**Pneumatic drive for a slit valve gate**

**Who needs it and why**
- Builders of wafer tools (200 mm wafers) shut the passage between two vacuum chambers with a gate.
- They need one unit, bolted under the valve body, that raises the gate and presses it on its seat.
- The gate's seal must not rub as it travels, because rubbing sheds particles.

**Interfaces (fixed)**
- Body pad 240 x 70 mm, four M8 threads on 220 x 54 mm, round-ended opening 206 x 40 mm.
- Gate: three M6 threads in line, 86 mm apart, screwed on from inside the chamber. Shut, this line is 120 mm above the pad.
- Seat 20 mm from the pad's long centre line. Gate 21.8 mm deep, from mounting face to free seal.
- Seal outline 46 x 236 mm.
- Air 0.45 to 0.55 MPa, 6 mm tube.
- 24 V PNP signals for open and shut, six-pin round connector, M20 x 1.

**Targets**
- Straight travel: 50 mm or more, with the seal at least 1.5 mm off its seat.
- Press the gate with at least 1,000 N, and stay tight with 1 bar pushing it off.
- Stay clamped if the air fails.
- Each movement takes 1 to 2 s.
- One million cycles.
- Vacuum to 1e-7 mbar, helium leak below 1e-10 Pa m³/s, vacuum side at 90 °C, drive side at 10 to 60 °C. No grease in the vacuum.

**Limits**
- Nothing outside the pad's 240 x 70 mm outline, since valves stand side by side.
- At most 320 mm below the pad.
- At most 10 kg, for one person to fit.
- Removable downward once the gate is unscrewed.

**Business**
- 600 a year.
- Works cost at most 1,500 euros.

**Design reasoning**

## What the gate asks for

One bar on 46 x 236 mm is 1,100 N. I design for 1,200 N on the seal, so the worst load at the gate is 2,300 N.

The gate must travel straight, then move sideways. The sideways travel is 3.9 mm: 2.2 closes the gap, 0.7 squeezes the seal, and 1.0 is my allowance for play and flexure.

## Getting two movements from the air

| Option | Result at the limits |
|---|---|
| Second cylinder, pushing the stem's tail sideways | With the same levers the tail needs 6.7 kN. At 0.45 MPa that is a 138 mm bore, in the 20 mm of depth beside the stem, and it lets go when the air fails |
| One cylinder, sliding blocks in a cam | With friction of 0.15 on cam and guide, the push near the crest is 1.5 kN. The piston has 1.4 kN |
| One cylinder, rollers in a cam, spring between piston and stem | Peak push about 555 N. Chosen |

The piston pushes a crosshead, and the crosshead pushes the stem through a spring. Everything rises 55 mm until two pivot rollers meet the ends of their tracks. The piston then travels 12 mm further, squeezing the spring, while two cam rollers in curved slots swing the stem's tail.

The spring decides the sequence. It has 2.2 mm wire, 12.8 mm mean diameter and 20 active coils, which gives 5.7 N/mm. Fitted at 70 mm from a free 100 mm, it pushes with 170 N, and with 240 N when clamped. That preload carries the moving weight, so the gate cannot tilt early.

## Cam, levers and holding without air

The gate's screws lie 157 mm from the pivots, and the cam rollers 54 mm when shut. The cam therefore carries 1,200 x 157/54 = 3.5 kN, or 6.7 kN with 1 bar pushing the gate off.

The slots have a 25 mm radius and 0.3 mm of play, with their crest 9 mm into the clamping stroke. They move the tail 25 x (cos 6.9° - cos 21.1°) - 0.15 = 1.35 mm, which tilts the stem 1.4°.

The rollers stop 3 mm past the crest. That is 6.9° on the arc, or 5.5° after the tilt. The seal load then pushes them home with 3.5 kN x tan 5.5° = 335 N, against the spring's 240 N.

The push peaks about 6 mm into the clamp. The cam then carries 2.4 kN on a slope of 8.2°, or 350 N, plus 205 N of spring. A 63 mm bore leaves 3.5 mm of wall in the 70 mm width, 3 mm at its wider mouth, and gives 1,400 N at 0.45 MPa.

The piston rod cannot take the cam's reaction: 6.7 kN on 82 mm of overhang would put about 1,400 MPa into a 16 mm rod. Guide rollers on the same axle take it instead. The axle's weakest section, an 11.6 mm grinding relief, sees 3.34 kN x 11.7 mm, about 255 MPa.

Play and flexure take back about 1.0/157, or 0.4°, of the tilt. The holder's land therefore leans 1°, and the gate meets its seat square.

## Tracks that do not dent

Directly on the aluminium plates, a pivot roller with 4.5 kN would press with about 870 MPa. 7075 begins to yield under a roller at roughly 800. Steel plates would add about 1.2 kg, and their tracks would have to be hardened and ground inside. With a steel cylinder too, the drive would pass 10 kg. So the plates stay aluminium and back four hardened rails. Rails and cam slots see about 1,400 MPa, which hardened steel carries.

A one-piece frame would need its tracks milled from inside a 70 mm gap. The cost aim decides for two identical screwed plates, and for one roller ring in all six places.

## Keeping grease out of the vacuum

A sliding stem seal would drag grease into the chamber. A formed bellows works over roughly a quarter of its length, so 55 mm of travel would need over 200 mm. An edge-welded bellows works between 75 and 20 mm, about 1 mm a fold over 56 folds, and keeps the drive short. The pivots lie at the middle of the shut bellows, so tilting only bends it.

The stem is 30 mm across, with the spring in its bore. Its worst section is at the stem block's face: 2,300 N x 173 mm on 2,436 mm³ is 163 MPa, against about 205 for 304. At the bellows flange it still clears the bore by 2 mm when tilted.

No thread in the drive opens into the vacuum. The three vacuum O-rings are squeezed by about 24%.

## Pieces, materials and processes at 600 a year

This volume does not repay casting tools, so most pieces are cut from stock.

| Piece | Material | Process and what it asks |
|---|---|---|
| Bonnet flange, bellows flange | 304 | Milled; blind threads |
| Gate holder | 304 | Milled, welded to the stem; vented weld root |
| Stem, bellows collar | 304 | Turned; lead-ins for the seal |
| Bellows | 17-4PH | Stamped diaphragms, edge-welded; weld lips |
| Stem block | 42CrMo4 | Milled, nitrided, trunnions ground |
| Crosshead | 16MnCr5 | Turned, case hardened, ground; its journals are needle races |
| Rollers | 100Cr6 | Turned, hardened, ground |
| Rails | O1 | Sawn, hardened, ground |
| Spring | Spring steel | Coiled, shot peened |
| Side plates | 7075 | Milled; one shape for both sides |
| Cylinder, end cap | 6061 | Milled, anodised; bore honed |
| Piston | 6061 | Turned |
| Piston rod | 304 | Turned, ground, hard chromed |
| Guide buttons | Acetal | Turned |
| Bumpers | Polyurethane | Die cut |
| Covers | 304 | Laser cut |
| Wiring box | 5052 | Laser cut, bent, tack welded |

Bought parts include seals, HK1210 needle bearings, lined bushes, screws, dowels, fittings, connector and two magnetic switches. The needle pair at the cams is rated 12.8 kN static, against 6.7. A speed controller sets the closing time, and a 1.2 mm choke in the cylinder slows opening.

## Order of assembly

1. Weld the stem to its holder and the bellows to its flange and collar. Clean and leak test.
2. Screw the bellows unit to the bonnet flange.
3. Pass the crosshead through the block's slots. Add rod, rollers and buttons.
4. Build the cylinder round this rod, with piston and cap.
5. Pass the stem through from the vacuum side. Add its seal and spring, push the block on, and tighten two cone-point screws, which draw the stem home.
6. Fit the side plates with their rails, then dowel and screw their feet.
7. Add switches, wiring box, covers and bonnet seal.

Service runs in reverse: the gate comes off inside the chamber, and the 191 x 28 mm holder passes the body's opening.

## Check against the brief

| Target | Verdict |
|---|---|
| Straight travel 50 mm | Met: 55 |
| Shut height 120 mm | Met: 84 + 55 - 19 = 120 |
| Pad and gate screws | Met: 9 mm holes on 220 x 54 mm, 6.4 mm holes 86 mm apart |
| Gap 1.5 mm | Missed at worst: 2.2 at the screws and 1.8 at the seal's lower edge, because the land leans, but about 1.3 there if all the play adds up. The seal still does not rub. Before release the holder's land must sit 0.4 mm further from the seat and lean 0.2° more, for about 1.6 at worst. The tail then lacks 0.4 x 54/157 = 0.14 mm of travel. Cam slots that give it this and still run free on their rollers have to be worked out, and with them the push, the hold and the spring's room in the tilted stem. The model doesn't have this yet |
| Press with 1,000 N | To be tested: 1,200 worked, but flexure is estimated. That of stem, block and frame must be worked out before release |
| Tight against 1 bar | To be tested: the stem stays below yield, but fatigue at its sharp shoulder has to be worked out. Its bending alone gives back about 0.25 mm of the 0.7 mm squeeze; the flexure sum must show what is left |
| Clamped without air | To be tested: 335 N against 240 worked, but it needs about 860 N on the seal. What the seal keeps once set at 90 °C has to be worked out; if less, the rollers must stop further past the crest |
| 1 to 2 s each way | To be tested; opening estimated at 1.5 s |
| One million cycles | To be tested |
| Vacuum, leak, temperatures | To be tested |
| No grease in the vacuum | Met: all rubbing parts are outside the bellows |
| Inside 240 x 70 mm | Met by the drive itself: 240 x 70, covers flush. The cable's plug has 28 mm beyond the socket. The buyer has yet to give its length; if it is too long, the socket must move to the box's rear end |
| 320 mm below the pad | Met: 286 |
| 10 kg | Met: 8.1 |
| Air, signals, removal downward | Met: 6 mm fittings for 10 bar, 555 of 1,400 N used at 0.45 MPa; two 24 V PNP switches, six pins, M20 x 1; 191 x 28 mm passes 206 x 40 |
| 1,500 euros | Not costed, so quotes are needed before release; served by the identical plates, the shared roller and plain sheet covers |

These weak spots stay open:
- The bellows' life is unproven, and it limits the million cycles. If its maker can't warrant them, it needs more folds.
- The spring's fatigue safety is an estimated 1.26, and only with shot peening. The wire's fatigue data must confirm it.
- Nothing locks the open end. Without air the gate can creep toward shut, unclamped, so the drive's instructions demand that the tool shut the air in if its supply fails, and send its robot through only while the open switch is on. The buyer hasn't yet agreed to that; failing this, the open end needs a lock, which the model lacks.

design.py (build123d, millimetres) builds the pieces and their assembly, and ends with product, the parts list, where each made piece names the folder of its shop programs. Its other words: bodies: what moves as one, the first standing still; joins: how the copies of a body hold; joints: a tree, each at 0 in the pose drawn; after: joints that move first; holds_by: the pair that keeps a setting, or hand, or load; loose: taken away before the rest moves; stops: copies that meet at the end of a range; followers: pushed along until they touch; springs: their two ends; order: each copy with the way it comes from, and how far; show: about six seconds of the product at work; stands: false if it is held, hung or bolted down; mounted: what a wall, door or bench holds; along: threaded on before the wire is fixed; pushed: stays until it is moved on; part_of: the larger machine; yearly: how many are made in a year; spec: the ratings, loads, sizes and flows of such a product; harnesses: wires and cables with their ends, holds and runs, cut to length. Part 1 of 2:

FILE: design.py
"""One piston stroke lifts the stem straight; then two rollers in curved cam slots rock it about its pivots and lock it past centre.
Pieces on the valve's axis are built with Z toward the gate, X along the flange and Y toward the seat."""
from math import asin, atan, cos, degrees, radians, sin

from build123d import *


THICK = 70  # flange, frame and cylinder alike
AXIS = THICK / 2
EDGE, PLAY, FIT, RUN = 0.5, 0.1, 0.05, 0.03
PORT = 9.73  # ISO 7-1 Rp1/8, the parallel port in which the fittings' coated R1/8 tapers tighten and seal
PITCH = {3: 0.5, 5: 0.8, 6: 1, 8: 1.25, 10: 1.5, PORT: 0.907}
CORE = {3: 2.5, 5: 4.2, 6: 5, 8: 6.8, 10: 8.5, PORT: 8.8}
CLEAR = {3: 3.4, 5: 5.5, 6: 6.4, 8: 9}
CHIP_ROOM, REAM_ROOM, REAM_STOCK = 2.5, 1, 0.2  # the drill goes deeper than tap and reamer

# Motion; names that end in _X are stations along the valve, from the flange's air face
LIFT, CLAMP, AXLE_X = 55, 12, -139
STROKE = LIFT + CLAMP
CAM_R, CAM_CREST = 25, 9  # the slot's arc; past its crest the seal's load holds the gate shut without air
CAM_SPARE, CAM_PLAY = 0.5, 0.3
CAM_FROM, CAM_SHUT, CAM_TO = (asin((run - CAM_CREST) / CAM_R) for run in (0, CLAMP, CLAMP + CAM_SPARE))

# Bonnet flange; the holder passes through its seal, and the longer gate is screwed on from inside the chamber
FLANGE_L, FLANGE_T = 240, 19
MOUNT = (110, 27)
STEM_HOLE = 38
RACE_L, RACE_W, RACE_GROOVE, RACE_DEPTH, RACE_CORD = 216, 50, 4.6, 2.7, 3.53  # for O-ring AS568-258

# Bellows unit
PLATE_W, PLATE_T, LIP, PILOT_L = 69, 7, 1, 2
PLATE_SCREWS, PLATE_THREAD = (27, 27), 10.5
PLATE_GROOVE_ID, PLATE_GROOVE_W, GLAND = 42, 3.4, 1.9  # for a cord of 2.5
BELLOWS_OD, BELLOWS_ID, BELLOWS_SHUT = 52, 35, 20
BELLOWS_L = BELLOWS_SHUT + LIFT
COLLAR_D, COLLAR_T, COLLAR_EDGE = 48, 6, 0.3
COLLAR_GLAND, COLLAR_LEAD = (33, 3.9), (1.3, 0.6)  # for a cord of 2
COLLAR_X = -PLATE_T - LIP - BELLOWS_L
PIVOT_X = COLLAR_X + BELLOWS_SHUT / 2  # lifted, it lies at the middle of the bellows

# Gate holder and stem
HOLDER_X, HOLDER_L, HOLDER_H, HOLDER_T, HOLDER_R = 50, 191, 40, 28, 1
HOLDER_RIB, TONGUE_T, LAND, RELIEF = 9, 10, 12.5, 0.5
LAND_LEAN = 1  # the gate lies square on its seat when the stem is tilted and loaded
GATE_SCREWS_AT, GATE_PITCH, GATE_CBORE = 34, 86, (10.5, 6.5)
STEM_D, BLEND = 30, 1.5
STEM_FLATS = [(1, 12.5, 3), (-1, HOLDER_T / 2, 20)]  # gate side and back: height at the holder, slope
SPIGOT_D, SPIGOT_L, VENT_D, WELD_ROOT = 16, 5, 3, (29, 22)
SHOULDER_D, SHOULDER_L, SHOULDER_TAPER = 34, 2, 5  # clamps the bellows collar
TAIL_X, TAIL_D, TAIL_FIT = -122, 30, 0.02
DIMPLE_X, DIMPLE_D, DRAW = -100, 9, 0.3  # the cone screws stand behind the dimples, and so draw the stem home
CONE_D, CONE_L, CONE_TIP = 10, 20, 2.5  # ISO 4027
STEM_L = HOLDER_X - TAIL_X

# Stem block, crosshead, spring and rollers
BLOCK_X, CHEEK_X = COLLAR_X - COLLAR_T, -153.5
YOKE_W, YOKE_T, ARM_GAP, ARM_L, CHEEK_GAP, YOKE_ROOT = 68, 42, 54, 26, 46, 1
TRUNNION_D, THRUST_D, THRUST_T = 14, 19, 0.5
CAM_CENTRE = (-CAM_R * cos(CAM_FROM), AXLE_X + CAM_CREST - BLOCK_X)
ROLLER_D, ROLLER_W, BEARING_D, BEARING_L, BEARING_GRIP = 22, 10.5, 16, 10, 0.01
CAM_W, ROLLER_Y = ROLLER_D + CAM_PLAY, YOKE_W / 2 + THRUST_T + PLAY
AXLE_END = ROLLER_Y + ROLLER_W + PLAY
HUB_D, JOURNAL_D, UNDERCUT, SHIM_T = 21.5, 12, 0.2, 1
HUB_END = ROLLER_Y - SHIM_T - ROLLER_W - 3 * PLAY
HUB_FRONT, HUB_BACK, HUB_FLAT = 4, 6, TAIL_D + 2
BUTTON_D, BUTTON_T, PEG_D, PEG_L = 20, 1.7, 5, 4
SPRING_OD, SPRING_WIRE, SPRING_L, SPRING_BORE = 15, 2.2, 70, 16
SPRING_MOUTH = (18, 25)  # room for the spring when the stem tilts
SPRING_X = AXLE_X + HUB_FRONT

# Side plates and covers
FRAME_GAP, SIDE_L, SIDE_T = 70, 153, 15
SIDE_Y = FRAME_GAP / 2 + SIDE_T
FOOT_W, FOOT_T, HEEL_L, HEEL = 31, 14.5, 25, 0.6
FOOT_SCREWS, WASHER_T = (58, 23), 2
FOOT_PIN_D, FOOT_PIN_L, FOOT_PIN_HOLE = 6, 20, 10  # sets the pivots' distance from the seat
TRACK_W, TRACK_DEPTH = ROLLER_D + 1, 12
TRACK_TO = PIVOT_X + LIFT - (TRACK_W - ROLLER_D) / 2
RAIL_L, RAIL_W, RAIL_T, RAIL_R, RAIL_PITCH, RAIL_CBORE = 131, 9.7, 8, 5, 90, (6, 3.5)
RAIL_X, RAIL_AT = (AXLE_X + PIVOT_X + LIFT) / 2, (ROLLER_D + FIT + RAIL_W) / 2
RAIL_SCREWS = [(RAIL_X + n * RAIL_PITCH / 2, s * RAIL_AT) for n in (1, -1) for s in (1, -1)]
SIDE_SCREW_X, DOWEL_X, RIB_AT, SIDE_CBORE = -140, -148.5, 28, (9.5, 5.5)
DOWEL_D, DOWEL_L, DOWEL_HOLE, FOOT_THREAD, M5_THREAD, M3_THREAD = 4, 12, 7, 10.5, 12, 6
COVER_L, COVER_W, COVER_T = 153.5, 69.5, 1.5
COVER_SCREW, COVER_HOLE, COVER_HEAD = (73.4, 14.5), 4, 6

# Cylinder
CYL_X, CYL_L, CYL_W, CAP_T, CAP_R = -261, 107, 77, 6, 1.5
HEAD_X = CYL_X + CYL_L
COVER_X = HEAD_X / 2
INNER_T = THICK - 2 * COVER_T
RIB_L, RIB_GAP = 20, 44
BORE, BORE_L, BORE_LEAD, ROD_D, ROD_HOLE, BUSH_D, BUSH_L = 63, 90, 0.9, 16, 16.5, 18, 10
MOUTH_D, MOUTH_L = 64, 8  # the piston seal passes clear of the choke
ROD_GROOVE_D, ROD_GROOVE_W, ROD_GROOVE_AT = 20, 3.2, 91.5  # for O-ring JIS P16
CAP_SCREWS, CAP_HEAD, CAP_SPIGOT = (25, 28), 11.2, 5
CAP_GROOVE_D, CAP_GROOVE_W, CAP_GROOVE_AT = 61.7, 2, 7.5
CLOSE_PORT_X, OPEN_PORT_X, PORT_UP = -252, -162.5, 20
PORT_THREAD, AIRWAY_D, AIRWAY_L = 7, 3, 21
CHOKE_D, CHOKE_L, CHOKE_X, CHOKE_UP = 1.2, 12.5, CLOSE_PORT_X - 2, PORT_UP - 3  # slows opening to 1.5 s
WELL_D, WELL_DEPTH, WELL_AT = 10, 12, (-15, PORT_UP)  # joins the opening port to the bore
TEE_AT, TEE_L, TEE_NECK, TEE_W, TEE_LIP, TEE_DEPTH = 9, 103, 5.2, 6.5, 1.8, 4.8  # switch slots
NOTCH_W, NOTCH_DEPTH = 7, 7.5  # lets the switches past the cap

# Piston
BUMPER_D, BUMPER_HOLE, BUMPER_T, BUMPER_SEAT = 32, 18, 2.5, 1.5
BUMPER_PROUD = BUMPER_T - BUMPER_SEAT
PISTON_X, PISTON_L = CYL_X + CAP_SPIGOT + BUMPER_PROUD, BORE_L - CAP_SPIGOT - STROKE - 2 * BUMPER_PROUD
PISTON_D = 62.6
MAGNET_GROOVE, WEAR_GROOVE, SEAL_GROOVE = (55, 1.3, 3), (60, 5.6, 4), (58.5, 11, 3.5)  # root, start, width
PISTON_CBORE, ROD_SOCKET, PISTON_GLAND = (11, 6), 6, (18.3, 11.2, 2)  # the gland lies in the socket's wall
ROD_X = PISTON_X + PISTON_L - ROD_SOCKET
ROD_L, ROD_THREAD, ROD_LEAD, ROD_FLATS, ROD_FLATS_L = AXLE_X - HUB_BACK - ROD_X, 14, 1.5, 13, 8

# Wiring box and switches
BOX_X, BOX_L, BOX_W, BOX_TOP, BOX_T, TAB_L = -128, 140, 68, 80, 1, 7.5
BOX_DROPS = {-1: BOX_TOP - CYL_W / 2, 1: BOX_TOP - SIDE_Y}  # to the cylinder, to the side plate
BOX_GAP, BEND_R, TAB_SCREW = 0.3, 1, 4.7
BOX_SCREWS = (BOX_L / 2 + TAB_SCREW, 18)
BOX_CORNER = 1
SOCKET_D, SOCKET_HOLE = 20, 20.2
SOCKET_FLAT = 0.7  # keys the connector in its hole
SOCKET_PINS, SOCKET_CUPS = 11, 13.5  # pin circle, depth of the solder cups
SOCKET_CONTACTS = [(SOCKET_PINS / 2 * cos(radians(a)), SOCKET_PINS / 2 * sin(radians(a))) for a in range(0, 360, 72)] + [(0, 0)]
SWITCH_L, SWITCH_SCREW, SWITCH_SENSOR = 22, -7, -3
CLIP_X, CLIP_D, CLIP_T = -145, 3, 1
MAGNET_X = PISTON_X + MAGNET_GROOVE[1] + MAGNET_GROOVE[2] / 2
SWITCHES = [(MAGNET_X - SWITCH_SENSOR, TEE_AT), (MAGNET_X - SWITCH_SENSOR + STROKE, -TEE_AT)]  # open, closed

# Air fittings: height of the tube's axis over the cylinder, and its swivel from +x
ELBOW_H, ELBOW_TURN, THROTTLE_H, THROTTLE_TURN, FITTING_REACH = 21, -86, 12, -138, 24

LEVER = PIVOT_X - AXLE_X - CLAMP
GATE_ARM = HOLDER_X + GATE_SCREWS_AT - PIVOT_X
CAM_RISE = CAM_R * (cos(CAM_SHUT) - cos(CAM_FROM)) - CAM_PLAY / 2
TILT = degrees(atan(CAM_RISE / LEVER))  # 3.9 at the gate: gap 2.2, squeeze 0.7, play and flexure 1
SEAL_LOAD, AIR_LOAD = 1200, 1100  # newtons: on the gate's O-ring, and of 1 bar on a 46 x 236 slit

UP = (Align.CENTER, Align.CENTER, Align.MIN)
DOWN = (Align.CENTER, Align.CENTER, Align.MAX)
CUT = Mode.SUBTRACT
UNDERSIDE = Plane.XY.rotated((180, 0, 0))


def four(x, y):
    return [(x, y), (-x, y), (-x, -y), (x, -y)]


def level(z):
    return Plane.XY.offset(z)


def side(angle, distance):
    """A side face, turned from +X about Z; its second coordinate is Z."""
    return Plane.YZ.rotated((0, 0, angle)).offset(distance)


def holes(face, d, depth, points=((0, 0),)):
    with Locations(face), Locations(*points):
        Cylinder(d / 2, depth, align=DOWN, mode=CUT)


def tapped(face, d, depth, points=((0, 0),)):
    holes(face, d, depth, points)
    holes(face, CORE[d], depth + CHIP_ROOM, points)


def reamed(face, d, depth, points):
    holes(face, d, depth, points)
    holes(face, d - REAM_STOCK, depth + REAM_ROOM, points)


def cover_thread(face, at):
    tapped(face, 3, M3_THREAD, [at])
    with Locations(face), Locations(at):
        CounterSinkHole(1.5, COVER_HOLE / 2, M3_THREAD, 90)


def disc(d, z, length, mode=Mode.ADD):
    with Locations((0, 0, z)):
        Cylinder(d / 2, length, align=UP, mode=mode)


def slab(width, thick, z, length, mode=Mode.ADD):
    with Locations((0, 0, z)):
        Box(width, thick, length, align=UP, mode=mode)


def end_edges(builder):
    edges = builder.edges().group_by(Axis.Z)
    return edges[0] + edges[-1]


def make_bonnet_flange():
    with BuildPart() as flange:
        slab(FLANGE_L, THICK, 0, FLANGE_T)
        chamfer(end_edges(flange), EDGE)
        holes(UNDERSIDE, STEM_HOLE, FLANGE_T)
        holes(UNDERSIDE, CLEAR[8], FLANGE_T, four(*MOUNT))
        tapped(UNDERSIDE, 8, FOOT_THREAD, four(*FOOT_SCREWS))
        reamed(UNDERSIDE, FOOT_PIN_D, FOOT_PIN_HOLE, [(s * FOOT_SCREWS[0], 0) for s in (1, -1)])
        tapped(UNDERSIDE, 5, PLATE_THREAD, four(*PLATE_SCREWS))
        with BuildSketch(level(FLANGE_T)):
            SlotOverall(RACE_L + RACE_GROOVE, RACE_W + RACE_GROOVE)
            SlotOverall(RACE_L - RACE_GROOVE, RACE_W - RACE_GROOVE, mode=CUT)
        extrude(amount=-RACE_DEPTH, mode=CUT)
    return flange.part


def make_gate_holder():
    seat = TONGUE_T - HOLDER_T / 2
    screws = [(n * GATE_PITCH, GATE_SCREWS_AT) for n in (-1, 0, 1)]
    with BuildPart() as holder:
        slab(HOLDER_L, HOLDER_T, 0, HOLDER_H)
        fillet(holder.edges().filter_by(Axis.Y), HOLDER_R)
        with BuildSketch(Plane.YZ):  # the gate bears on the land round its screws
            with Locations(Pos(seat, GATE_SCREWS_AT) * Rot(0, 0, LAND_LEAN)):
                Rectangle(HOLDER_T, 2 * LAND, align=(Align.MIN, Align.CENTER))
            with Locations((seat - RELIEF, HOLDER_RIB)):
                Rectangle(HOLDER_T, HOLDER_H - HOLDER_RIB - LAND, align=Align.MIN)
        extrude(amount=HOLDER_L, both=True, mode=CUT)
        holes(side(270, HOLDER_T / 2), CLEAR[6], HOLDER_T, screws)
        holes(side(270, HOLDER_T / 2), *GATE_CBORE, screws)
        holes(UNDERSIDE, SPIGOT_D, SPIGOT_L + EDGE)
        with BuildSketch():  # the weld fuses all that touches, and its root is open to rinsing and pumping
            SlotOverall(*WELD_ROOT)
        extrude(amount=EDGE, mode=CUT)
        holes(level(HOLDER_RIB), VENT_D, HOLDER_RIB, [(0, SPIGOT_D / 2)])
    return holder.part


def make_stem():
    r, tail, shoulder = STEM_D / 2, (TAIL_D - TAIL_FIT) / 2, COLLAR_X - TAIL_X
    with BuildPart() as stem:
        with BuildSketch(Plane.XZ):
            with BuildLine():
                Polyline((r + BLEND, STEM_L - EDGE), (r + BLEND, STEM_L), (0, STEM_L), (0, 0), (tail - 1, 0), (tail, 2),
                         (tail, shoulder), (SHOULDER_D / 2, shoulder), (SHOULDER_D / 2, shoulder + SHOULDER_L),
                         (r, shoulder + SHOULDER_L + SHOULDER_TAPER), (r, STEM_L - EDGE - BLEND))
                RadiusArc((r, STEM_L - EDGE - BLEND), (r + BLEND, STEM_L - EDGE), BLEND)
            make_face()
        revolve(axis=Axis.Z)
        for s, height, slope in STEM_FLATS:
            with Locations(side(90 * s, height) * Pos(0, STEM_L) * Rot(-slope, 0, 0)):
                Box(STEM_D, STEM_L, STEM_D, align=UP, mode=CUT)
        disc(SPIGOT_D - FIT, STEM_L, SPIGOT_L)
        holes(UNDERSIDE, SPRING_BORE, SPRING_X + SPRING_L - TAIL_X)
        holes(UNDERSIDE, *SPRING_MOUTH)
        with Locations(side(0, r), side(180, r)), Locations((0, DIMPLE_X - TAIL_X)):
            CounterSinkHole(VENT_D / 2, DIMPLE_D / 2, r / 2, 90)
    return stem.part


def make_bellows_flange():
    with BuildPart() as plate:
        slab(PLATE_W, INNER_T, -PLATE_T, PLATE_T)
        disc(BELLOWS_OD, -PLATE_T - LIP, LIP)
        disc(STEM_HOLE - PLAY, 0, PILOT_L)
        holes(level(PILOT_L), BELLOWS_ID, PILOT_L + PLATE_T + LIP)
        holes(level(0), CLEAR[5], PLATE_T, four(*PLATE_SCREWS))
        with BuildSketch():
            Circle(PLATE_GROOVE_ID / 2 + PLATE_GROOVE_W)
            Circle(PLATE_GROOVE_ID / 2, mode=CUT)
        extrude(amount=-GLAND, mode=CUT)
        for angle in (90, 270):
            cover_thread(side(angle, INNER_T / 2), (COVER_SCREW[1], COVER_X + COVER_SCREW[0]))
    return plate.part


def make_tube(outer, inner, length):
    with BuildPart() as tube:
        disc(outer, 0, length)
        disc(inner, 0, length, CUT)
    return tube.part


def make_bellows():  # the envelope of its diaphragms
    return make_tube(BELLOWS_OD, BELLOWS_ID, BELLOWS_L)


def make_spring():  # the envelope of its coils
    return make_tube(SPRING_OD, SPRING_OD - 2 * SPRING_WIRE, SPRING_L)


def make_bellows_collar():
    with BuildPart() as collar:
        disc(COLLAR_D, 0, COLLAR_T)
        disc(BELLOWS_OD, COLLAR_T - LIP, LIP)
        holes(UNDERSIDE, TAIL_D, COLLAR_T)
        chamfer(collar.edges().group_by(Axis.Z)[-1].sort_by(SortBy.RADIUS)[0], COLLAR_EDGE)
        holes(UNDERSIDE, *COLLAR_GLAND)  # the stem block closes this gland
        Cone(COLLAR_GLAND[0] / 2 + COLLAR_LEAD[1], COLLAR_GLAND[0] / 2, COLLAR_LEAD[0], align=UP, mode=CUT)
    return collar.part


def make_stem_block():
    back, pivot = CHEEK_X - BLOCK_X, (0, PIVOT_X - BLOCK_X)
    with BuildPart() as block:
        slab(YOKE_W, YOKE_T, back, ARM_L - back)
        slab(ARM_GAP, YOKE_T, 0, ARM_L, CUT)  # the arms reach round the bellows
        slab(CHEEK_GAP, YOKE_T, back, TAIL_X - CHEEK_X, CUT)
        corners = block.edges().filter_by(Axis.Y).group_by(Axis.Z)
        fillet(corners[1] + corners[2], YOKE_ROOT)
        holes(level(0), TAIL_D, -back)
        holes(side(0, YOKE_W / 2), CONE_D, YOKE_W, [(0, DIMPLE_X - DRAW - BLOCK_X)])
        for angle in (0, 180):
            with Locations(side(angle, YOKE_W / 2)), Locations(pivot):
                disc(THRUST_D, 0, THRUST_T)
                disc(TRUNNION_D - RUN, 0, AXLE_END - YOKE_W / 2)
            holes(side(angle, AXLE_END), PEG_D, PEG_L + EDGE, [pivot])
        tips = block.faces().sort_by(Axis.X)
        chamfer(tips[0].outer_wire().edges() + tips[-1].outer_wire().edges(), EDGE)
        with BuildSketch(Plane.YZ):
            with BuildLine(mode=Mode.PRIVATE):
                arc = CenterArc(CAM_CENTRE, CAM_R, degrees(CAM_FROM), degrees(CAM_TO - CAM_FROM))
            SlotArc(arc.edge(), CAM_W)
        extrude(amount=YOKE_W, both=True, mode=CUT)
    return block.part


def make_crosshead():  # along Z, with X toward the gate
    with BuildPart() as head:
        disc(JOURNAL_D, -AXLE_END, 2 * AXLE_END)
        chamfer(end_edges(head), EDGE)
        disc(HUB_D, -HUB_END, 2 * HUB_END)
        with Locations((0, 0, HUB_END + EDGE), (0, 0, -HUB_END - EDGE)):  # grinding reliefs
            Torus(JOURNAL_D / 2 - UNDERCUT + EDGE, EDGE - 0.01, mode=CUT)
        with BuildSketch(Plane.XZ):  # one flat seats the spring, the other keys the rod
            for x, width in ((HUB_FRONT + HUB_D / 2, HUB_FLAT), (-HUB_BACK - HUB_D / 2, ROD_FLATS + PLAY)):
                with Locations((x, 0)):
                    RectangleRounded(HUB_D, width, EDGE)
        extrude(amount=HUB_D, both=True, mode=CUT)
        holes(side(0, HUB_FRONT), CLEAR[6], HUB_D)
        for end in (level(AXLE_END), UNDERSIDE.offset(AXLE_END)):
            holes(end, PEG_D, PEG_L + EDGE)
    return head.part


def make_roller():
    with BuildPart() as roller:
        add(make_tube(ROLLER_D, BEARING_D - BEARING_GRIP, ROLLER_W))
        chamfer(end_edges(roller), (ROLLER_W - BEARING_L) / 2)
    return roller.part


def make_guide_button():  # keeps a roller on, and guides sideways on the track's floor
    with BuildPart() as button:
        disc(BUTTON_D, 0, BUTTON_T)
        disc(PEG_D + PLAY, -PEG_L, PEG_L)
        chamfer(end_edges(button), EDGE)
    return button.part


def make_rail():
    screws = [(s * RAIL_PITCH / 2, 0) for s in (1, -1)]
    with BuildPart() as rail:
        slab(RAIL_L, RAIL_W, 0, RAIL_T)
        holes(UNDERSIDE, CLEAR[3], RAIL_T, screws)
        holes(UNDERSIDE, *RAIL_CBORE, screws)
    return rail.part


def make_bumper():
    return make_tube(BUMPER_D, BUMPER_HOLE, BUMPER_T)


def make_side_plate():
    with BuildPart() as plate:
        with BuildSketch(Plane.XZ):
            Polygon((0, 0), (0, -SIDE_L), (SIDE_T, -SIDE_L), (SIDE_T, -HEEL_L), (SIDE_T + HEEL, -HEEL_L),
                    (SIDE_T + HEEL, -FOOT_T), (FOOT_W, -FOOT_T), (FOOT_W, 0), align=None)
        extrude(amount=THICK / 2, both=True)
        with BuildSketch(Plane.YZ):  # its front end stops the lift
            SlotCenterPoint((0, (AXLE_X + TRACK_TO) / 2), (0, TRACK_TO), TRACK_W)
        extrude(amount=TRACK_DEPTH, mode=CUT)
        with BuildSketch(Plane.YZ), Locations((0, RAIL_X)):  # its walls back the rails
            RectangleRounded(2 * RAIL_AT + RAIL_W, RAIL_L + 2 * RAIL_R, RAIL_R)
        extrude(amount=RAIL_T, mode=CUT)
        holes(side(0, SIDE_T), 3, SIDE_T, [(y, x) for x, y in RAIL_SCREWS])
        holes(level(0), FOOT_PIN_D + RUN, FOOT_T, [(FOOT_SCREWS[0] - FRAME_GAP / 2, 0)])
        for s in (1, -1):
            holes(level(0), CLEAR[8], FOOT_T, [(FOOT_SCREWS[0] - FRAME_GAP / 2, s * FOOT_SCREWS[1])])
            holes(side(0, SIDE_T), CLEAR[5], SIDE_T, [(s * RIB_AT, SIDE_SCREW_X)])
            holes(side(0, SIDE_T), *SIDE_CBORE, [(s * RIB_AT, SIDE_SCREW_X)])
            reamed(side(180, 0), DOWEL_D + RUN, DOWEL_HOLE, [(s * RIB_AT, DOWEL_X)])
            tapped(side(0, SIDE_T), 3, M3_THREAD, [(s * BOX_SCREWS[1], BOX_X + BOX_SCREWS[0])])
        tapped(side(0, SIDE_T), 3, M3_THREAD, [(BOX_SCREWS[1], CLIP_X)])
    return plate.part


def make_cover():
    x, y = COVER_SCREW
    with BuildPart() as cover:
        slab(COVER_L, COVER_W, -COVER_T, COVER_T)
        with Locations((-x, y), (x, -y)):
            CounterSinkHole(COVER_HOLE / 2, COVER_HEAD / 2, counter_sink_angle=90)
        with BuildSketch():  # the seat at the flange opens to the edge in a vee
            with Locations(Pos(x, -y) * Rot(0, 0, -45)):
                Rectangle(COVER_HEAD, COVER_HEAD, align=Align.MIN)
        extrude(amount=-COVER_T, mode=CUT)
    return cover.part


def make_cylinder():
    box_face, port_face = side(0, CYL_W / 2), side(180, CYL_W / 2)
    with BuildPart() as body:
        slab(CYL_W, THICK, 0, CYL_L)
        chamfer(body.edges().filter_by(Axis.Z), EDGE)
        slab(FRAME_GAP, INNER_T, CYL_L, RIB_L)
        slab(FRAME_GAP, RIB_GAP, CYL_L, RIB_L, CUT)
        holes(UNDERSIDE, BORE, BORE_L)
        holes(UNDERSIDE, MOUTH_D, MOUTH_L)
        chamfer(body.edges().filter_by(GeomType.CIRCLE).sort_by(Axis.Z)[0], BORE_LEAD)
        with Locations(level(MOUTH_L)):
            Cone(MOUTH_D / 2, BORE / 2, BORE_LEAD, align=UP, mode=CUT)
        holes(level(CYL_L), BUSH_D, BUSH_L)
        holes(level(CYL_L), BUSH_D - EDGE, BUSH_L + REAM_ROOM)
        with Locations(level(CYL_L)):
            Cone(BUSH_D / 2, BUSH_D / 2 + EDGE, EDGE, align=DOWN, mode=CUT)
        holes(UNDERSIDE, ROD_HOLE, CYL_L)
        disc(ROD_GROOVE_D, ROD_GROOVE_AT, ROD_GROOVE_W, CUT)
        tapped(UNDERSIDE, 5, M5_THREAD, four(*CAP_SCREWS))
        tapped(port_face, PORT, PORT_THREAD, [(-PORT_UP, x - CYL_X) for x in (CLOSE_PORT_X, OPEN_PORT_X)])
        holes(port_face, AIRWAY_D, AIRWAY_L, [(-PORT_UP, OPEN_PORT_X - CYL_X)])
        holes(port_face, CHOKE_D, CHOKE_L, [(-CHOKE_UP, CHOKE_X - CYL_X)])
        holes(level(BORE_L + WELL_DEPTH), WELL_D, WELL_DEPTH, [WELL_AT])
        for s in (1, -1):
            with Locations((CYL_W / 2 - TEE_DEPTH, s * TEE_AT, 0)) as slot:
                floor = slot.locations[0] * Plane.YZ.location
            for width, height in ((TEE_NECK, TEE_DEPTH), (TEE_W, TEE_DEPTH - TEE_LIP)):
                with BuildSketch(floor):
                    SlotCenterPoint((0, 0), (0, TEE_L - TEE_W / 2), width)
                extrude(amount=height, mode=CUT)
            tapped(box_face, 3, M3_THREAD, [(s * BOX_SCREWS[1], BOX_X - BOX_SCREWS[0] - CYL_X)])
        for angle in (0, 180):
            tapped(side(angle, FRAME_GAP / 2), 5, M5_THREAD, [(s * RIB_AT, SIDE_SCREW_X - CYL_X) for s in (1, -1)])
            reamed(side(angle, FRAME_GAP / 2), DOWEL_D, DOWEL_HOLE, [(s * RIB_AT, DOWEL_X - CYL_X) for s in (1, -1)])
            cover_thread(side(angle + 90, INNER_T / 2), (-COVER_SCREW[1], COVER_X - COVER_SCREW[0] - CYL_X))
    return body.part


def make_end_cap():
    with BuildPart() as cap:
        with BuildSketch():
            RectangleRounded(CYL_W, THICK, CAP_R)
        extrude(amount=CAP_T)
        chamfer(cap.edges().group_by(Axis.Z)[0], EDGE)
        with BuildSketch():
            with Locations((CYL_W / 2, TEE_AT), (CYL_W / 2, -TEE_AT)):
                SlotOverall(2 * NOTCH_DEPTH, NOTCH_W)
        extrude(amount=CAP_T, mode=CUT)
        disc(MOUTH_D - PLAY, CAP_T, CAP_SPIGOT)
        with BuildSketch(level(CAP_GROOVE_AT)):
            Circle(MOUTH_D / 2)
            Circle(CAP_GROOVE_D / 2, mode=CUT)
        extrude(amount=CAP_GROOVE_W, mode=CUT)
        with Locations(UNDERSIDE), Locations(*four(*CAP_SCREWS)):
            CounterSinkHole(CLEAR[5] / 2, CAP_HEAD / 2, counter_sink_angle=90)
    return cap.part


def make_piston():
    with BuildPart() as piston:
        disc(PISTON_D, 0, PISTON_L)
        for face in (UNDERSIDE, level(PISTON_L)):
            holes(face, BUMPER_D, BUMPER_SEAT)
        for root, start, width in (MAGNET_GROOVE, WEAR_GROOVE, SEAL_GROOVE):
            with BuildSketch(level(start)):
                Circle(BORE / 2)
                Circle(root / 2, mode=CUT)
            extrude(amount=width, mode=CUT)
        holes(UNDERSIDE, CLEAR[6], PISTON_L)
        holes(UNDERSIDE, *PISTON_CBORE)
        holes(level(PISTON_L), ROD_D, ROD_SOCKET)
        disc(*PISTON_GLAND, CUT)
    return piston.part


def make_piston_rod():
    with BuildPart() as rod:
        disc(ROD_D - FIT, 0, ROD_L)
        chamfer(end_edges(rod), ROD_LEAD, EDGE, reference=rod.faces().filter_by(GeomType.CYLINDER)[0])
        tapped(UNDERSIDE, 6, ROD_THREAD)
        tapped(level(ROD_L), 6, ROD_THREAD)
        with Locations(side(0, ROD_FLATS / 2), side(180, ROD_FLATS / 2)), Locations((0, ROD_L)):
            Box(ROD_D, 2 * ROD_FLATS_L, ROD_D, align=UP, mode=CUT)
        chamfer(rod.edges().filter_by(Axis.Y).group_by(Axis.Z)[-1], EDGE)
    return rod.part


def make_box_channel():
    y, mid, foot = (BOX_W - BOX_T) / 2, BOX_T / 2, BOX_GAP - BOX_DROPS[-1]
    with BuildPart() as box:
        with BuildSketch(Plane.YZ):
            with BuildLine():
                FilletPolyline((-y, foot), (-y, -mid), (y, -mid), (y, foot), radius=BEND_R + mid)
            trace(line_width=BOX_T)
        extrude(amount=BOX_L / 2, both=True)
        with Locations((HEAD_X - BOX_X, 0, BOX_GAP - BOX_DROPS[1])):  # the walls step over the side plate
            Box(BOX_L, THICK, SIDE_T, align=(Align.MIN, Align.CENTER, Align.MAX), mode=CUT)
        chamfer(box.edges().filter_by(Axis.Y).group_by(Axis.Z)[0].group_by(Axis.X)[-1], BOX_CORNER)
        with BuildSketch():
            Circle(SOCKET_HOLE / 2)
            split(bisect_by=Plane.XZ.offset(SOCKET_FLAT - SOCKET_HOLE / 2))
        extrude(amount=-BOX_T, mode=CUT)
    return box.part


def make_box_end(drop):
    mid = BOX_T / 2
    with BuildPart() as end:
        with BuildSketch(Plane.XZ):
            with BuildLine():
                FilletPolyline((-mid, drop - BOX_T), (-mid, mid), (TAB_L, mid), radius=BEND_R + mid)
            trace(line_width=BOX_T)
        extrude(amount=BOX_W / 2 - BOX_T, both=True)
        fillet(end.edges().filter_by(Axis.X).group_by(Axis.Z)[-1], BEND_R)
        with BuildSketch():
            with Locations((TAB_L, BOX_SCREWS[1]), (TAB_L, -BOX_SCREWS[1])):
                SlotCenterToCenter(2 * (TAB_L - TAB_SCREW), CLEAR[3])
        extrude(amount=BOX_T, mode=CUT)
    return end.part


def make_box_rear_end():
    return make_box_end(BOX_DROPS[-1])


def make_box_front_end():
    return make_box_end(BOX_DROPS[1])


# Bought parts, to their catalogue sizes

def make_o_ring(bore, cord):
    with BuildPart() as ring:
        Torus((bore + cord) / 2, cord / 2)
    return ring.part


def make_bonnet_o_ring():
    with BuildPart() as ring:
        with BuildSketch(mode=Mode.PRIVATE) as race:
            SlotOverall(RACE_L, RACE_W)
        with BuildSketch(Plane.YZ), Locations((RACE_W / 2, 0)):
            Circle(RACE_CORD / 2)
        sweep(path=race.wire())
    return ring.part


def make_cap_screw(d, length, head, key):
    with BuildPart() as screw:
        disc(d, -length, length)
        disc(head, 0, d)
        chamfer(end_edges(screw), min(0.6, 0.12 * d))
        with BuildSketch(level(d)):
            RegularPolygon(key / 2, 6, major_radius=False)
        extrude(amount=-0.55 * d, mode=CUT)
    return screw.part


def cross_recess(z):
    for angle in (45, 135):
        with Locations(Pos(0, 0, z) * Rot(0, 0, angle)):
            Box(3.2, 0.8, 1.1, align=DOWN, mode=CUT)


def make_countersunk_screw(d, length, head, key=None):
    with BuildPart() as screw:
        disc(d, -length, length)
        Cone(d / 2, head / 2, (head - d) / 2, align=DOWN)
        if key:
            with BuildSketch():
                RegularPolygon(key / 2, 6, major_radius=False)
            extrude(amount=-d / 2, mode=CUT)
        else:
            cross_recess(0)
    return screw.part


def make_pan_screw():
    with BuildPart() as screw:
        disc(3, -6, 6)
        disc(5.6, 0, 2.4)
        fillet(screw.edges().sort_by(Axis.Z)[-1], 1.2)
        cross_recess(2.4)
    return screw.part


def make_split_ring(outer, inner, length):
    with BuildPart() as ring:
        add(make_tube(outer, inner, length))
        with Locations(Pos(outer / 2, 0, length / 2) * Rot(30, 0, 0)):
            Box(outer, 0.3, 2 * length, mode=CUT)
    return ring.part


def make_dowel(d, length):
    with BuildPart() as pin:
        disc(d, 0, length)
        chamfer(end_edges(pin), 0.4)
    return pin.part


def make_fitting_stud(hexagon_at, top, tube_at, needle=False):
    with BuildPart() as stud:
        disc(PORT, -5, 9.5)
        disc(7, 0, top)
        with BuildSketch(level(hexagon_at)):
            RegularPolygon(6, 6, major_radius=False)
        extrude(amount=4.7)
        disc(4, -5, top + 5, CUT)
        if needle:
            holes(side(THROTTLE_TURN, 4), 3.5, 8, [(0, tube_at)])
    return stud.part


def make_fitting_body(d, start, length, tube_at, elbow=False):
    with BuildPart() as body:
        disc(d, start, length)
        with Locations(Pos(0, 0, tube_at) * Rot(0, 90, 0)):
            if elbow:
                Sphere(d / 2 + 0.2)
            disc(11.5, 0, FITTING_REACH - 3)
            disc(8, 0, FITTING_REACH)
            disc(10.5, FITTING_REACH - 1.8, 1.8)  # release collar
            disc(4, 0, FITTING_REACH, CUT)
            disc(6, FITTING_REACH - 16, 16, CUT)
        disc(7, start, 6 if elbow else length, CUT)
        disc(4.5, start, tube_at - start + 2, CUT)
    return body.part


def make_knurled(d, length, bore=0, shank=0):
    with BuildPart() as knob:
        with BuildSketch():
            Circle(d / 2)
            with PolarLocations(d / 2, 24):
                Circle(0.3, mode=CUT)
        extrude(amount=length)
        if bore:
            disc(bore, 0, length, CUT)
        if shank:
            disc(4, -shank, shank)
    return knob.part


def make_port_plug():
    with BuildPart() as plug:
        disc(6, -16, 17)
        disc(3, 0, 16)
        disc(6.5, 15.5, 3)
        chamfer(end_edges(plug), EDGE)
    return plug.part


def make_switch():
    with BuildPart() as switch:
        slab(SWITCH_L, TEE_W - 0.3, 0.2 - TEE_DEPTH, TEE_DEPTH - TEE_LIP - 0.2)
        slab(SWITCH_L, TEE_NECK - 0.3, -TEE_LIP, TEE_LIP - 0.2)
        holes(level(0), 3, TEE_DEPTH, [(SWITCH_SCREW, 0)])
    return switch.part


def make_set_screw():
    with BuildPart() as screw:
        disc(3, -4, 4)
        with BuildSketch():
            RegularPolygon(0.75, 6, major_radius=False)
        extrude(amount=-1.8, mode=CUT)
    return screw.part


def make_cone_screw():  # from the apex of its point
    with BuildPart() as screw:
        disc(CONE_D, CONE_TIP / 2, CONE_L)
        chamfer(screw.edges().sort_by(Axis.Z)[0], (CONE_D - CONE_TIP) / 2)
        with BuildSketch(level(CONE_TIP / 2 + CONE_L)):
            RegularPolygon(2.5, 6, major_radius=False)
        extrude(amount=-6, mode=CUT)
    return screw.part


def make_cable_clip():
    leg, r = BOX_SCREWS[1] - TEE_AT, CLIP_D / 2 + CLIP_T
    with BuildPart() as clip:
        with BuildSketch(Plane.YZ):
            Rectangle(leg + 3.5, 2 * CLIP_T, align=(Align.MAX, Align.MIN))
            with Locations((0, r)):
                Circle(r)
                Circle(CLIP_D / 2, mode=CUT)
        extrude(amount=3, both=True)
        holes(level(2 * CLIP_T), CLEAR[3], 2 * CLIP_T, [(0, -leg)])
    return clip.part


def make_connector_shell():
    with BuildPart() as shell:
        disc(SOCKET_D, -8.5, 21.5)
        chamfer(end_edges(shell), 0.4)
        disc(24, -2.5, 2.5)
        with Locations((0, SOCKET_D / 2)):
            slab(SOCKET_D, 2 * SOCKET_FLAT, 0, 13, CUT)
        disc(17, -8.5, 21.5, CUT)
    return shell.part


def make_connector_insert():
    with BuildPart() as insert:
        disc(17, -8.5, 9.5)
        with Locations(*SOCKET_CONTACTS):
            disc(1.5, -SOCKET_CUPS, 24.5)
    return insert.part


def make_connector_nut():
    with BuildPart() as nut:
        with BuildSketch():
            RegularPolygon(11.5, 6, major_radius=False)
            Circle(SOCKET_D / 2, mode=CUT)
        extrude(amount=2)
    return nut.part


def point(x, y=0, z=0):
    return [x, y, AXIS + z]


def along(x, y=0, z=0, way=1):
    """Z along the valve."""
    return Plane(tuple(point(x, y, z)), x_dir=(0, 1, 0), z_dir=(way, 0, 0)).location


def across(x, y, z=0):
    """Z out of the side that y lies on."""
    return Plane(tuple(point(x, y, z)), x_dir=(1, 0, 0), z_dir=(0, y, 0)).location

BOTH = (1, -1)
ELBOW, THROTTLE = (across(x, -CYL_W / 2, PORT_UP) for x in (CLOSE_PORT_X, OPEN_PORT_X))
PLUGS = [port * Rot(0, 0, turn) * Pos(FITTING_REACH, 0, h) * Rot(0, 90, 0)
         for port, turn, h in ((ELBOW, ELBOW_TURN, ELBOW_H), (THROTTLE, THROTTLE_TURN, THROTTLE_H))]
COVERS = [Pos(COVER_X, 0, AXIS) * Rot(angle, 0, 0) * Pos(0, 0, AXIS) for angle in (0, 180)]
SOCKET = across(BOX_X, BOX_TOP - BOX_T)
PIVOTS, GUIDES, CAMS = ([across(x, s * y) for s in BOTH] for x, y in ((PIVOT_X, ROLLER_Y), (AXLE_X, ROLLER_Y), (AXLE_X, HUB_END + PLAY)))
IN_ROLLER = Pos(0, 0, (ROLLER_W - BEARING_L) / 2)

if __name__ == "__main__":
    side_plate, cover, rail, roller, button = make_side_plate(), make_cover(), make_rail(), make_roller(), make_guide_button()
    assembly = Compound(children=[
        along(0) * make_bonnet_flange(),  # Bonnet flange-1
        along(FLANGE_T - RACE_DEPTH + RACE_CORD / 2) * make_bonnet_o_ring(),  # Bonnet seal-1
        along(HOLDER_X) * make_gate_holder(),  # Gate holder-1
        along(TAIL_X) * make_stem(),  # Stem-1
        along(0) * make_bellows_flange(),  # Bellows flange-1
        along(-GLAND / 2) * make_o_ring(PLATE_GROOVE_ID, 2.5),  # Bellows seal-1
        *[along(-PLATE_T, y, z, -1) * make_cap_screw(5, 16, 8.5, 4) for y, z in four(*PLATE_SCREWS)],  # Bellows screw
        along(COLLAR_X) * make_bellows(),  # Bellows-1
        along(COLLAR_X - COLLAR_T) * make_bellows_collar(),  # Bellows collar-1
        along(BLOCK_X + (COLLAR_GLAND[1] + COLLAR_LEAD[0]) / 2) * make_o_ring(29.5, 2),  # Stem seal-1
        along(BLOCK_X) * make_stem_block(),  # Stem block-1
        *[across(DIMPLE_X - DRAW, s * ((STEM_D - DIMPLE_D) / 2 + DRAW)) * make_cone_screw() for s in BOTH],  # Stem screw
        along(SPRING_X) * make_spring(),  # Spring-1
        Plane(tuple(point(AXLE_X)), x_dir=(1, 0, 0), z_dir=(0, 1, 0)).location * make_crosshead(),  # Crosshead-1
        along(SPRING_X) * make_cap_screw(6, 20, 10, 5),  # Crosshead screw-1
        *[place * roller for place in PIVOTS],  # Pivot roller
        *[place * roller for place in GUIDES],  # Guide roller
        *[place * roller for place in CAMS],  # Cam roller
        *[place * IN_ROLLER * make_tube(BEARING_D, TRUNNION_D, BEARING_L) for place in PIVOTS],  # Pivot bush
        *[place * IN_ROLLER * make_tube(BEARING_D, JOURNAL_D + RUN, BEARING_L) for place in GUIDES + CAMS],  # Needle bearing
        *[across(AXLE_X, s * (ROLLER_Y - PLAY - SHIM_T)) * make_tube(18, JOURNAL_D + PLAY, SHIM_T) for s in BOTH],  # Shim ring
        *[across(x, s * AXLE_END) * button for x in (PIVOT_X, AXLE_X) for s in BOTH],  # Guide button
        along(ROD_X) * make_piston_rod(),  # Piston rod-1
        along(PISTON_X) * make_piston(),  # Piston-1
        along(PISTON_X + PISTON_CBORE[1], way=-1) * make_cap_screw(6, 16, 10, 5),  # Piston screw-1
        *[along(PISTON_X + x) * make_bumper() for x in (-BUMPER_PROUD, PISTON_L - BUMPER_SEAT)],  # Bumper
        along(PISTON_X + PISTON_GLAND[1] + PISTON_GLAND[2] / 2) * make_o_ring(15.5, 1.5),  # Rod end seal-1
        along(PISTON_X + MAGNET_GROOVE[1]) * make_split_ring(62, MAGNET_GROOVE[0], MAGNET_GROOVE[2]),  # Magnet-1
        along(PISTON_X + WEAR_GROOVE[1]) * make_split_ring(BORE - FIT, WEAR_GROOVE[0], WEAR_GROOVE[2]),  # Wear ring-1
        along(PISTON_X + SEAL_GROOVE[1] + SEAL_GROOVE[2] / 2) * make_o_ring(58.42, 2.62),  # Piston seal-1
        along(CYL_X) * make_cylinder(),  # Cylinder-1
        along(HEAD_X - BUSH_L) * make_tube(BUSH_D, ROD_D, BUSH_L),  # Rod bush-1
        along(CYL_X + ROD_GROOVE_AT + ROD_GROOVE_W / 2) * make_o_ring(15.8, 2.4),  # Rod seal-1
        along(CYL_X - CAP_T) * make_end_cap(),  # End cap-1
        along(CYL_X - CAP_T + CAP_GROOVE_AT + CAP_GROOVE_W / 2) * make_o_ring(61.5, 1.5),  # Cap seal-1
        *[along(CYL_X - CAP_T, y, z, -1) * make_countersunk_screw(5, 16, CAP_HEAD, 3) for y, z in four(*CAP_SCREWS)],  # Cap screw
        *[along(0) * Rot(0, 0, angle) * Pos(FRAME_GAP / 2, 0) * side_plate for angle in (0, 180)],  # Side plate
        *[across(RAIL_X, s * FRAME_GAP / 2, n * RAIL_AT) * rail for s in BOTH for n in BOTH],  # Rail
        *[across(x, s * (FRAME_GAP / 2 + RAIL_CBORE[1]), z) * Rot(180, 0, 0) * make_cap_screw(3, 10, 5.5, 2.5)
          for s in BOTH for x, z in RAIL_SCREWS],  # Rail screw
        *[along(-FOOT_T, y, z, -1) * make_split_ring(12.7, 8.1, WASHER_T) for y, z in four(*FOOT_SCREWS)],  # Spring washer
        *[along(-FOOT_T - WASHER_T, y, z, -1) * make_cap_screw(8, 25, 13, 6) for y, z in four(*FOOT_SCREWS)],  # Foot screw
        *[across(SIDE_SCREW_X, y, z) * make_cap_screw(5, 20, 8.5, 4) for y, z in four(SIDE_Y - SIDE_CBORE[1], RIB_AT)],  # Side screw
        *[across(DOWEL_X, y, z) * make_dowel(DOWEL_D, DOWEL_L) for y, z in four((FRAME_GAP - DOWEL_L) / 2, RIB_AT)],  # Dowel
        *[along(FOOT_PIN_HOLE - 1, s * FOOT_SCREWS[0], way=-1) * make_dowel(FOOT_PIN_D, FOOT_PIN_L) for s in BOTH],  # Foot dowel
        *[place * cover for place in COVERS],  # Cover
        *[place * Pos(s * COVER_SCREW[0], -s * COVER_SCREW[1]) * make_countersunk_screw(3, 6, COVER_HEAD) for place in COVERS for s in BOTH],  # Cover screw
        ELBOW * make_fitting_stud(4.5, 15.2, ELBOW_H),  # Elbow stud-1
        ELBOW * Rot(0, 0, ELBOW_TURN) * make_fitting_body(12.2, 9.2, ELBOW_H - 9.2, ELBOW_H, elbow=True),  # Elbow body-1
        THROTTLE * make_fitting_stud(18.5, 23.8, THROTTLE_H, needle=True),  # Throttle stud-1
        THROTTLE * Rot(0, 0, THROTTLE_TURN) * make_fitting_body(14.5, 4.5, 14, THROTTLE_H),  # Throttle body-1
        THROTTLE * Pos(0, 0, 23.8) * make_knurled(9.7, 3.5, bore=4),  # Throttle lock nut-1
        THROTTLE * Pos(0, 0, 29) * make_knurled(8, 4, shank=15),  # Throttle needle-1
        *[place * make_port_plug() for place in PLUGS],  # Port plug
        *[across(x, CYL_W / 2, z) * make_switch() for x, z in SWITCHES],  # Position switch
        *[across(x + SWITCH_SCREW, CYL_W / 2 - TEE_DEPTH + 4, z) * make_set_screw() for x, z in SWITCHES],  # Switch screw
        across(BOX_X, BOX_TOP) * make_box_channel(),  # Box channel-1
        across(BOX_X - BOX_L / 2, BOX_TOP - BOX_DROPS[-1]) * Rot(0, 0, 180) * make_box_rear_end(),  # Box rear end-1
        across(BOX_X + BOX_L / 2, BOX_TOP - BOX_DROPS[1]) * make_box_front_end(),  # Box front end-1
        *[across(BOX_X + s * BOX_SCREWS[0], BOX_TOP - BOX_DROPS[s] + BOX_T, z) * make_pan_screw() for s, z in four(1, BOX_SCREWS[1])],  # Box screw
        across(CLIP_X, SIDE_Y, TEE_AT) * make_cable_clip(),  # Cable clip-1
        across(CLIP_X, SIDE_Y + 2 * CLIP_T, BOX_SCREWS[1]) * make_pan_screw(),  # Box screw-5
        SOCKET * make_connector_shell(),  # Connector shell-1
        SOCKET * make_connector_insert(),  # Connector insert-1
        SOCKET * Pos(0, 0, BOX_T) * make_connector_nut(),  # Connector nut-1
    ])


def copies(name, *numbers):
    return [f"{name}-{n}" for n in numbers or (1, 2, 3, 4)]


def put(what, way, travel):
    return {"put": [what] if isinstance(what, str) else what, "from": way, "travel": travel}


def thread(male, d, start, end, pitch=None, x=0):
    return {"male": male, "d": d, "pitch": pitch or PITCH[d], "from": [x, 0, start], "to": [x, 0, end]}


def made(folder, material, finish, **more):
    return {"folder": folder, "material": material, "finish": finish, **more}


def bought(name, material, finish, **more):
    return {"bought": name, "material": material, "finish": finish, **more}


FRONT, REAR, BOX_SIDE, PORT_SIDE, ABOVE, BELOW = [1, 0, 0], [-1, 0, 0], [0, 1, 0], [0, -1, 0], [0, 0, 1], [0, 0, -1]
STAINLESS, FKM = ("stainless steel 304", "stainless"), ("rubber FKM", "black rubber")
NICKEL, PBT = ("brass", "nickel"), ("PBT", "black plastic")
COMPOSITE = ("steel strip with bronze and PTFE lining", "tin-plated steel")
AL5052, AL6061, AL7075 = "aluminium 5052-H32", "aluminium 6061-T6", "aluminium 7075-T6"
ROLLER = made("roller", "bearing steel 100Cr6", "ground steel")
ELBOW_UNIT = "push-in elbow R1/8, 6 mm tube, swivelling, 10 bar"
THROTTLE_UNIT = "one-way speed controller R1/8, 6 mm tube, meter-out, 10 bar"
CONNECTOR = "round panel connector, M20 x 1 shell, 6 pins with solder cups, 250 V, 7 A"
LEADS = [point(x + SWITCH_L / 2, CYL_W / 2 - (TEE_DEPTH + TEE_LIP) / 2, z) for x, z in SWITCHES]
PLUG_WAYS = [list(Plane(place).z_dir) for place in PLUGS]
SIDES = ((1, BOX_SIDE, PORT_SIDE), (2, PORT_SIDE, BOX_SIDE))  # number, outward, inward
PLAIN_ROLLERS = [(f"pivot roller {n}", f"Pivot roller-{n}", f"Pivot bush-{n}") for n in (1, 2)]
NEEDLE_ROLLERS = [(f"{kind.lower()} {n}", f"{kind}-{n}", f"Needle bearing-{first + n}")
                  for kind, first in (("Guide roller", 0), ("Cam roller", 2)) for n in (1, 2)]

product = {
    "name": "Pneumatic roller-cam slit valve drive",
    "yearly": 600,
    "part_of": "slit valve of a wafer transfer chamber",
    "stands": False,
    "mounted": ["Bonnet flange-1"],
    "pieces": {
        "Bonnet flange": made("bonnet_flange", "stainless steel 304", "#a9a79e stainless"),
        "Gate holder": made("gate_holder", "stainless steel 304", "polished stainless"),
        "Stem": made("stem", "stainless steel 304", "polished stainless"),
        "Bellows flange": made("bellows_flange", *STAINLESS),
        "Bellows": made("bellows", "stainless steel 17-4PH", "stainless"),
        "Bellows collar": made("bellows_collar", *STAINLESS),
        "Stem block": made("stem_block", "alloy steel 42CrMo4", "blackened steel"),
        "Spring": made("spring", "spring steel", "steel"),
        "Crosshead": made("crosshead", "case-hardening steel 16MnCr5", "ground steel"),
        "Pivot roller": ROLLER,
        "Guide roller": ROLLER,
        "Cam roller": ROLLER,
        "Guide button": made("guide_button", "acetal (POM)", "white plastic"),
        "Rail": made("rail", "tool steel O1", "ground steel"),
        "Bumper": made("bumper", "rubber PU", "#c9a24a rubber"),
        "Piston rod": made("piston_rod", "stainless steel 304", "chrome",
                           threads=[thread(False, 6, 0, ROD_THREAD), thread(False, 6, ROD_L, ROD_L - ROD_THREAD)]),
        "Piston": made("piston", AL6061, "aluminium"),
        "Cylinder": made("cylinder", AL6061, "#5e5242 anodised aluminium"),
        "End cap": made("end_cap", AL6061, "#dedcd0 anodised aluminium"),
        "Side plate": made("side_plate", AL7075, "#bdbca6 anodised aluminium"),
        "Cover": made("cover", "stainless steel 304", "#e2e1da brushed stainless"),
        "Box channel": made("box_channel", AL5052, "brushed aluminium"),
        "Box rear end": made("box_rear_end", AL5052, "brushed aluminium"),
        "Box front end": made("box_front_end", AL5052, "brushed aluminium"),
        "Bonnet seal": bought("O-ring AS568-258, 151.99 x 3.53, FKM", *FKM, grams=9),
        "Bellows seal": bought("ORING 42x2.5", *FKM),
        "Stem seal": bought("ORING 29.5x2", *FKM),
        "Piston seal": bought("ORING 58.42x2.62", *FKM),
        "Rod seal": bought("ORING 15.8x2.4", *FKM),
        "Rod end seal": bought("ORING 15.5x1.5", *FKM),
        "Cap seal": bought("ORING 61.5x1.5", *FKM),
        "Needle bearing": bought("drawn cup needle bearing HK1210, 12 x 16 x 10, static 6.4 kN", "bearing steel 100Cr6", "bright steel", grams=4.6),
        "Pivot bush": bought("wrapped composite bush 14 x 16 x 10, static 35 kN", *COMPOSITE, grams=3.5),
        "Shim ring": bought("shim ring 12 x 18 x 1, steel, DIN 988", "steel strip, cold rolled", "steel", grams=1.1),
        "Rod bush": bought("wrapped composite bush 16 x 18 x 10", *COMPOSITE, grams=5),
        "Wear ring": bought("split piston guide ring 63 x 60 x 4", "PTFE", "brown plastic", grams=3, flexible=True),
        "Magnet": bought("split piston magnet ring 62 x 55 x 3, rubber-bonded ferrite", "rubber NBR", "black rubber", grams=7),
        "Foot screw": bought("ISO4762 M8x25", *STAINLESS),
        "Spring washer": bought("spring lock washer M8, DIN 7980, square section, 8.1 x 12.7 x 2", *STAINLESS, grams=1),
        "Piston screw": bought("ISO4762 M6x16", *STAINLESS),
        "Crosshead screw": bought("ISO4762 M6x20", *STAINLESS),
        "Stem screw": bought("cone-point set screw M10 x 20, ISO 4027, 45H", "alloy steel", "blackened steel", grams=9,
                             threads=[thread(True, CONE_D, CONE_D / 2, CONE_TIP / 2 + CONE_L)]),
        "Rail screw": bought("ISO4762 M3x10", *STAINLESS),
        "Bellows screw": bought("ISO4762 M5x16", *STAINLESS),
        "Side screw": bought("ISO4762 M5x20", *STAINLESS),
        "Cap screw": bought("ISO10642 M5x16", *STAINLESS),
        "Cover screw": bought("countersunk cross-head screw M3 x 6, JIS B 1111", *STAINLESS, grams=0.4, threads=[thread(True, 3, -1.5, -6)]),
        "Box screw": bought("ISO7045 M3x6", *STAINLESS),
        "Switch screw": bought("ISO4026 M3x4", *STAINLESS),
        "Dowel": bought("ISO2338 4x12", *STAINLESS),
        "Foot dowel": bought("ISO2338 6x20", *STAINLESS),
        "Elbow stud": bought(ELBOW_UNIT, *NICKEL, grams=9, threads=[thread(True, PORT, 4.5, -5)]),
        "Elbow body": bought(ELBOW_UNIT, *PBT, grams=4),
        "Throttle stud": bought(THROTTLE_UNIT, *NICKEL, grams=11, threads=[thread(True, PORT, 4.5, -5), thread(False, 4, 23.8, 16, 0.5)]),
        "Throttle body": bought(THROTTLE_UNIT, *PBT, grams=4),
        "Throttle lock nut": bought(THROTTLE_UNIT, "aluminium", "#2196c0 anodised aluminium", grams=0.6, threads=[thread(False, 4, 0, 3.5, 0.5)]),
        "Throttle needle": bought(THROTTLE_UNIT, *NICKEL, grams=3, threads=[thread(True, 4, 0, -13, 0.5)]),
        "Port plug": bought("blanking plug for 6 mm push-in fittings", *PBT, grams=1),
        "Position switch": bought("magnetic cylinder sensor for T-slot, PNP, 10 to 28 V, 40 mA, three leads", *PBT, grams=3,
                                  threads=[thread(False, 3, -0.2, 0.2 - TEE_DEPTH, x=SWITCH_SCREW)]),
        "Cable clip": bought("nylon cable clip 3 mm, 6 wide, M3", "PA6", "black plastic", grams=0.2),
        "Connector shell": bought(CONNECTOR, *NICKEL, grams=15, threads=[thread(True, SOCKET_D, 0, 13, 1)]),
        "Connector insert": bought(CONNECTOR, "phenolic, with brass pins", "black plastic", grams=4),
        "Connector nut": bought(CONNECTOR, *NICKEL, grams=2.4, threads=[thread(False, SOCKET_D, 0, 2, 1)]),
    },
    "bodies": {
        "frame": ["Bonnet flange-1"],
        "piston": ["Piston-1", "Piston seal-1", "Wear ring-1", "Magnet-1", "Piston screw-1", "Rod end seal-1", "Piston rod-1",
                   "Crosshead-1", "Crosshead screw-1", *copies("Bumper", 1, 2), *copies("Shim ring", 1, 2), *copies("Guide button", 3, 4)],
        "pivots": copies("Pivot roller", 1, 2) + copies("Pivot bush", 1, 2),
        "stem": ["Stem-1", "Gate holder-1", "Bellows collar-1", "Stem seal-1", "Stem block-1", *copies("Stem screw", 1, 2),
                 *copies("Guide button", 1, 2)],
        **{name: [ring, bearing] for name, ring, bearing in NEEDLE_ROLLERS},
        **{f"plug {n}": [f"Port plug-{n}"] for n in (1, 2)},
    },
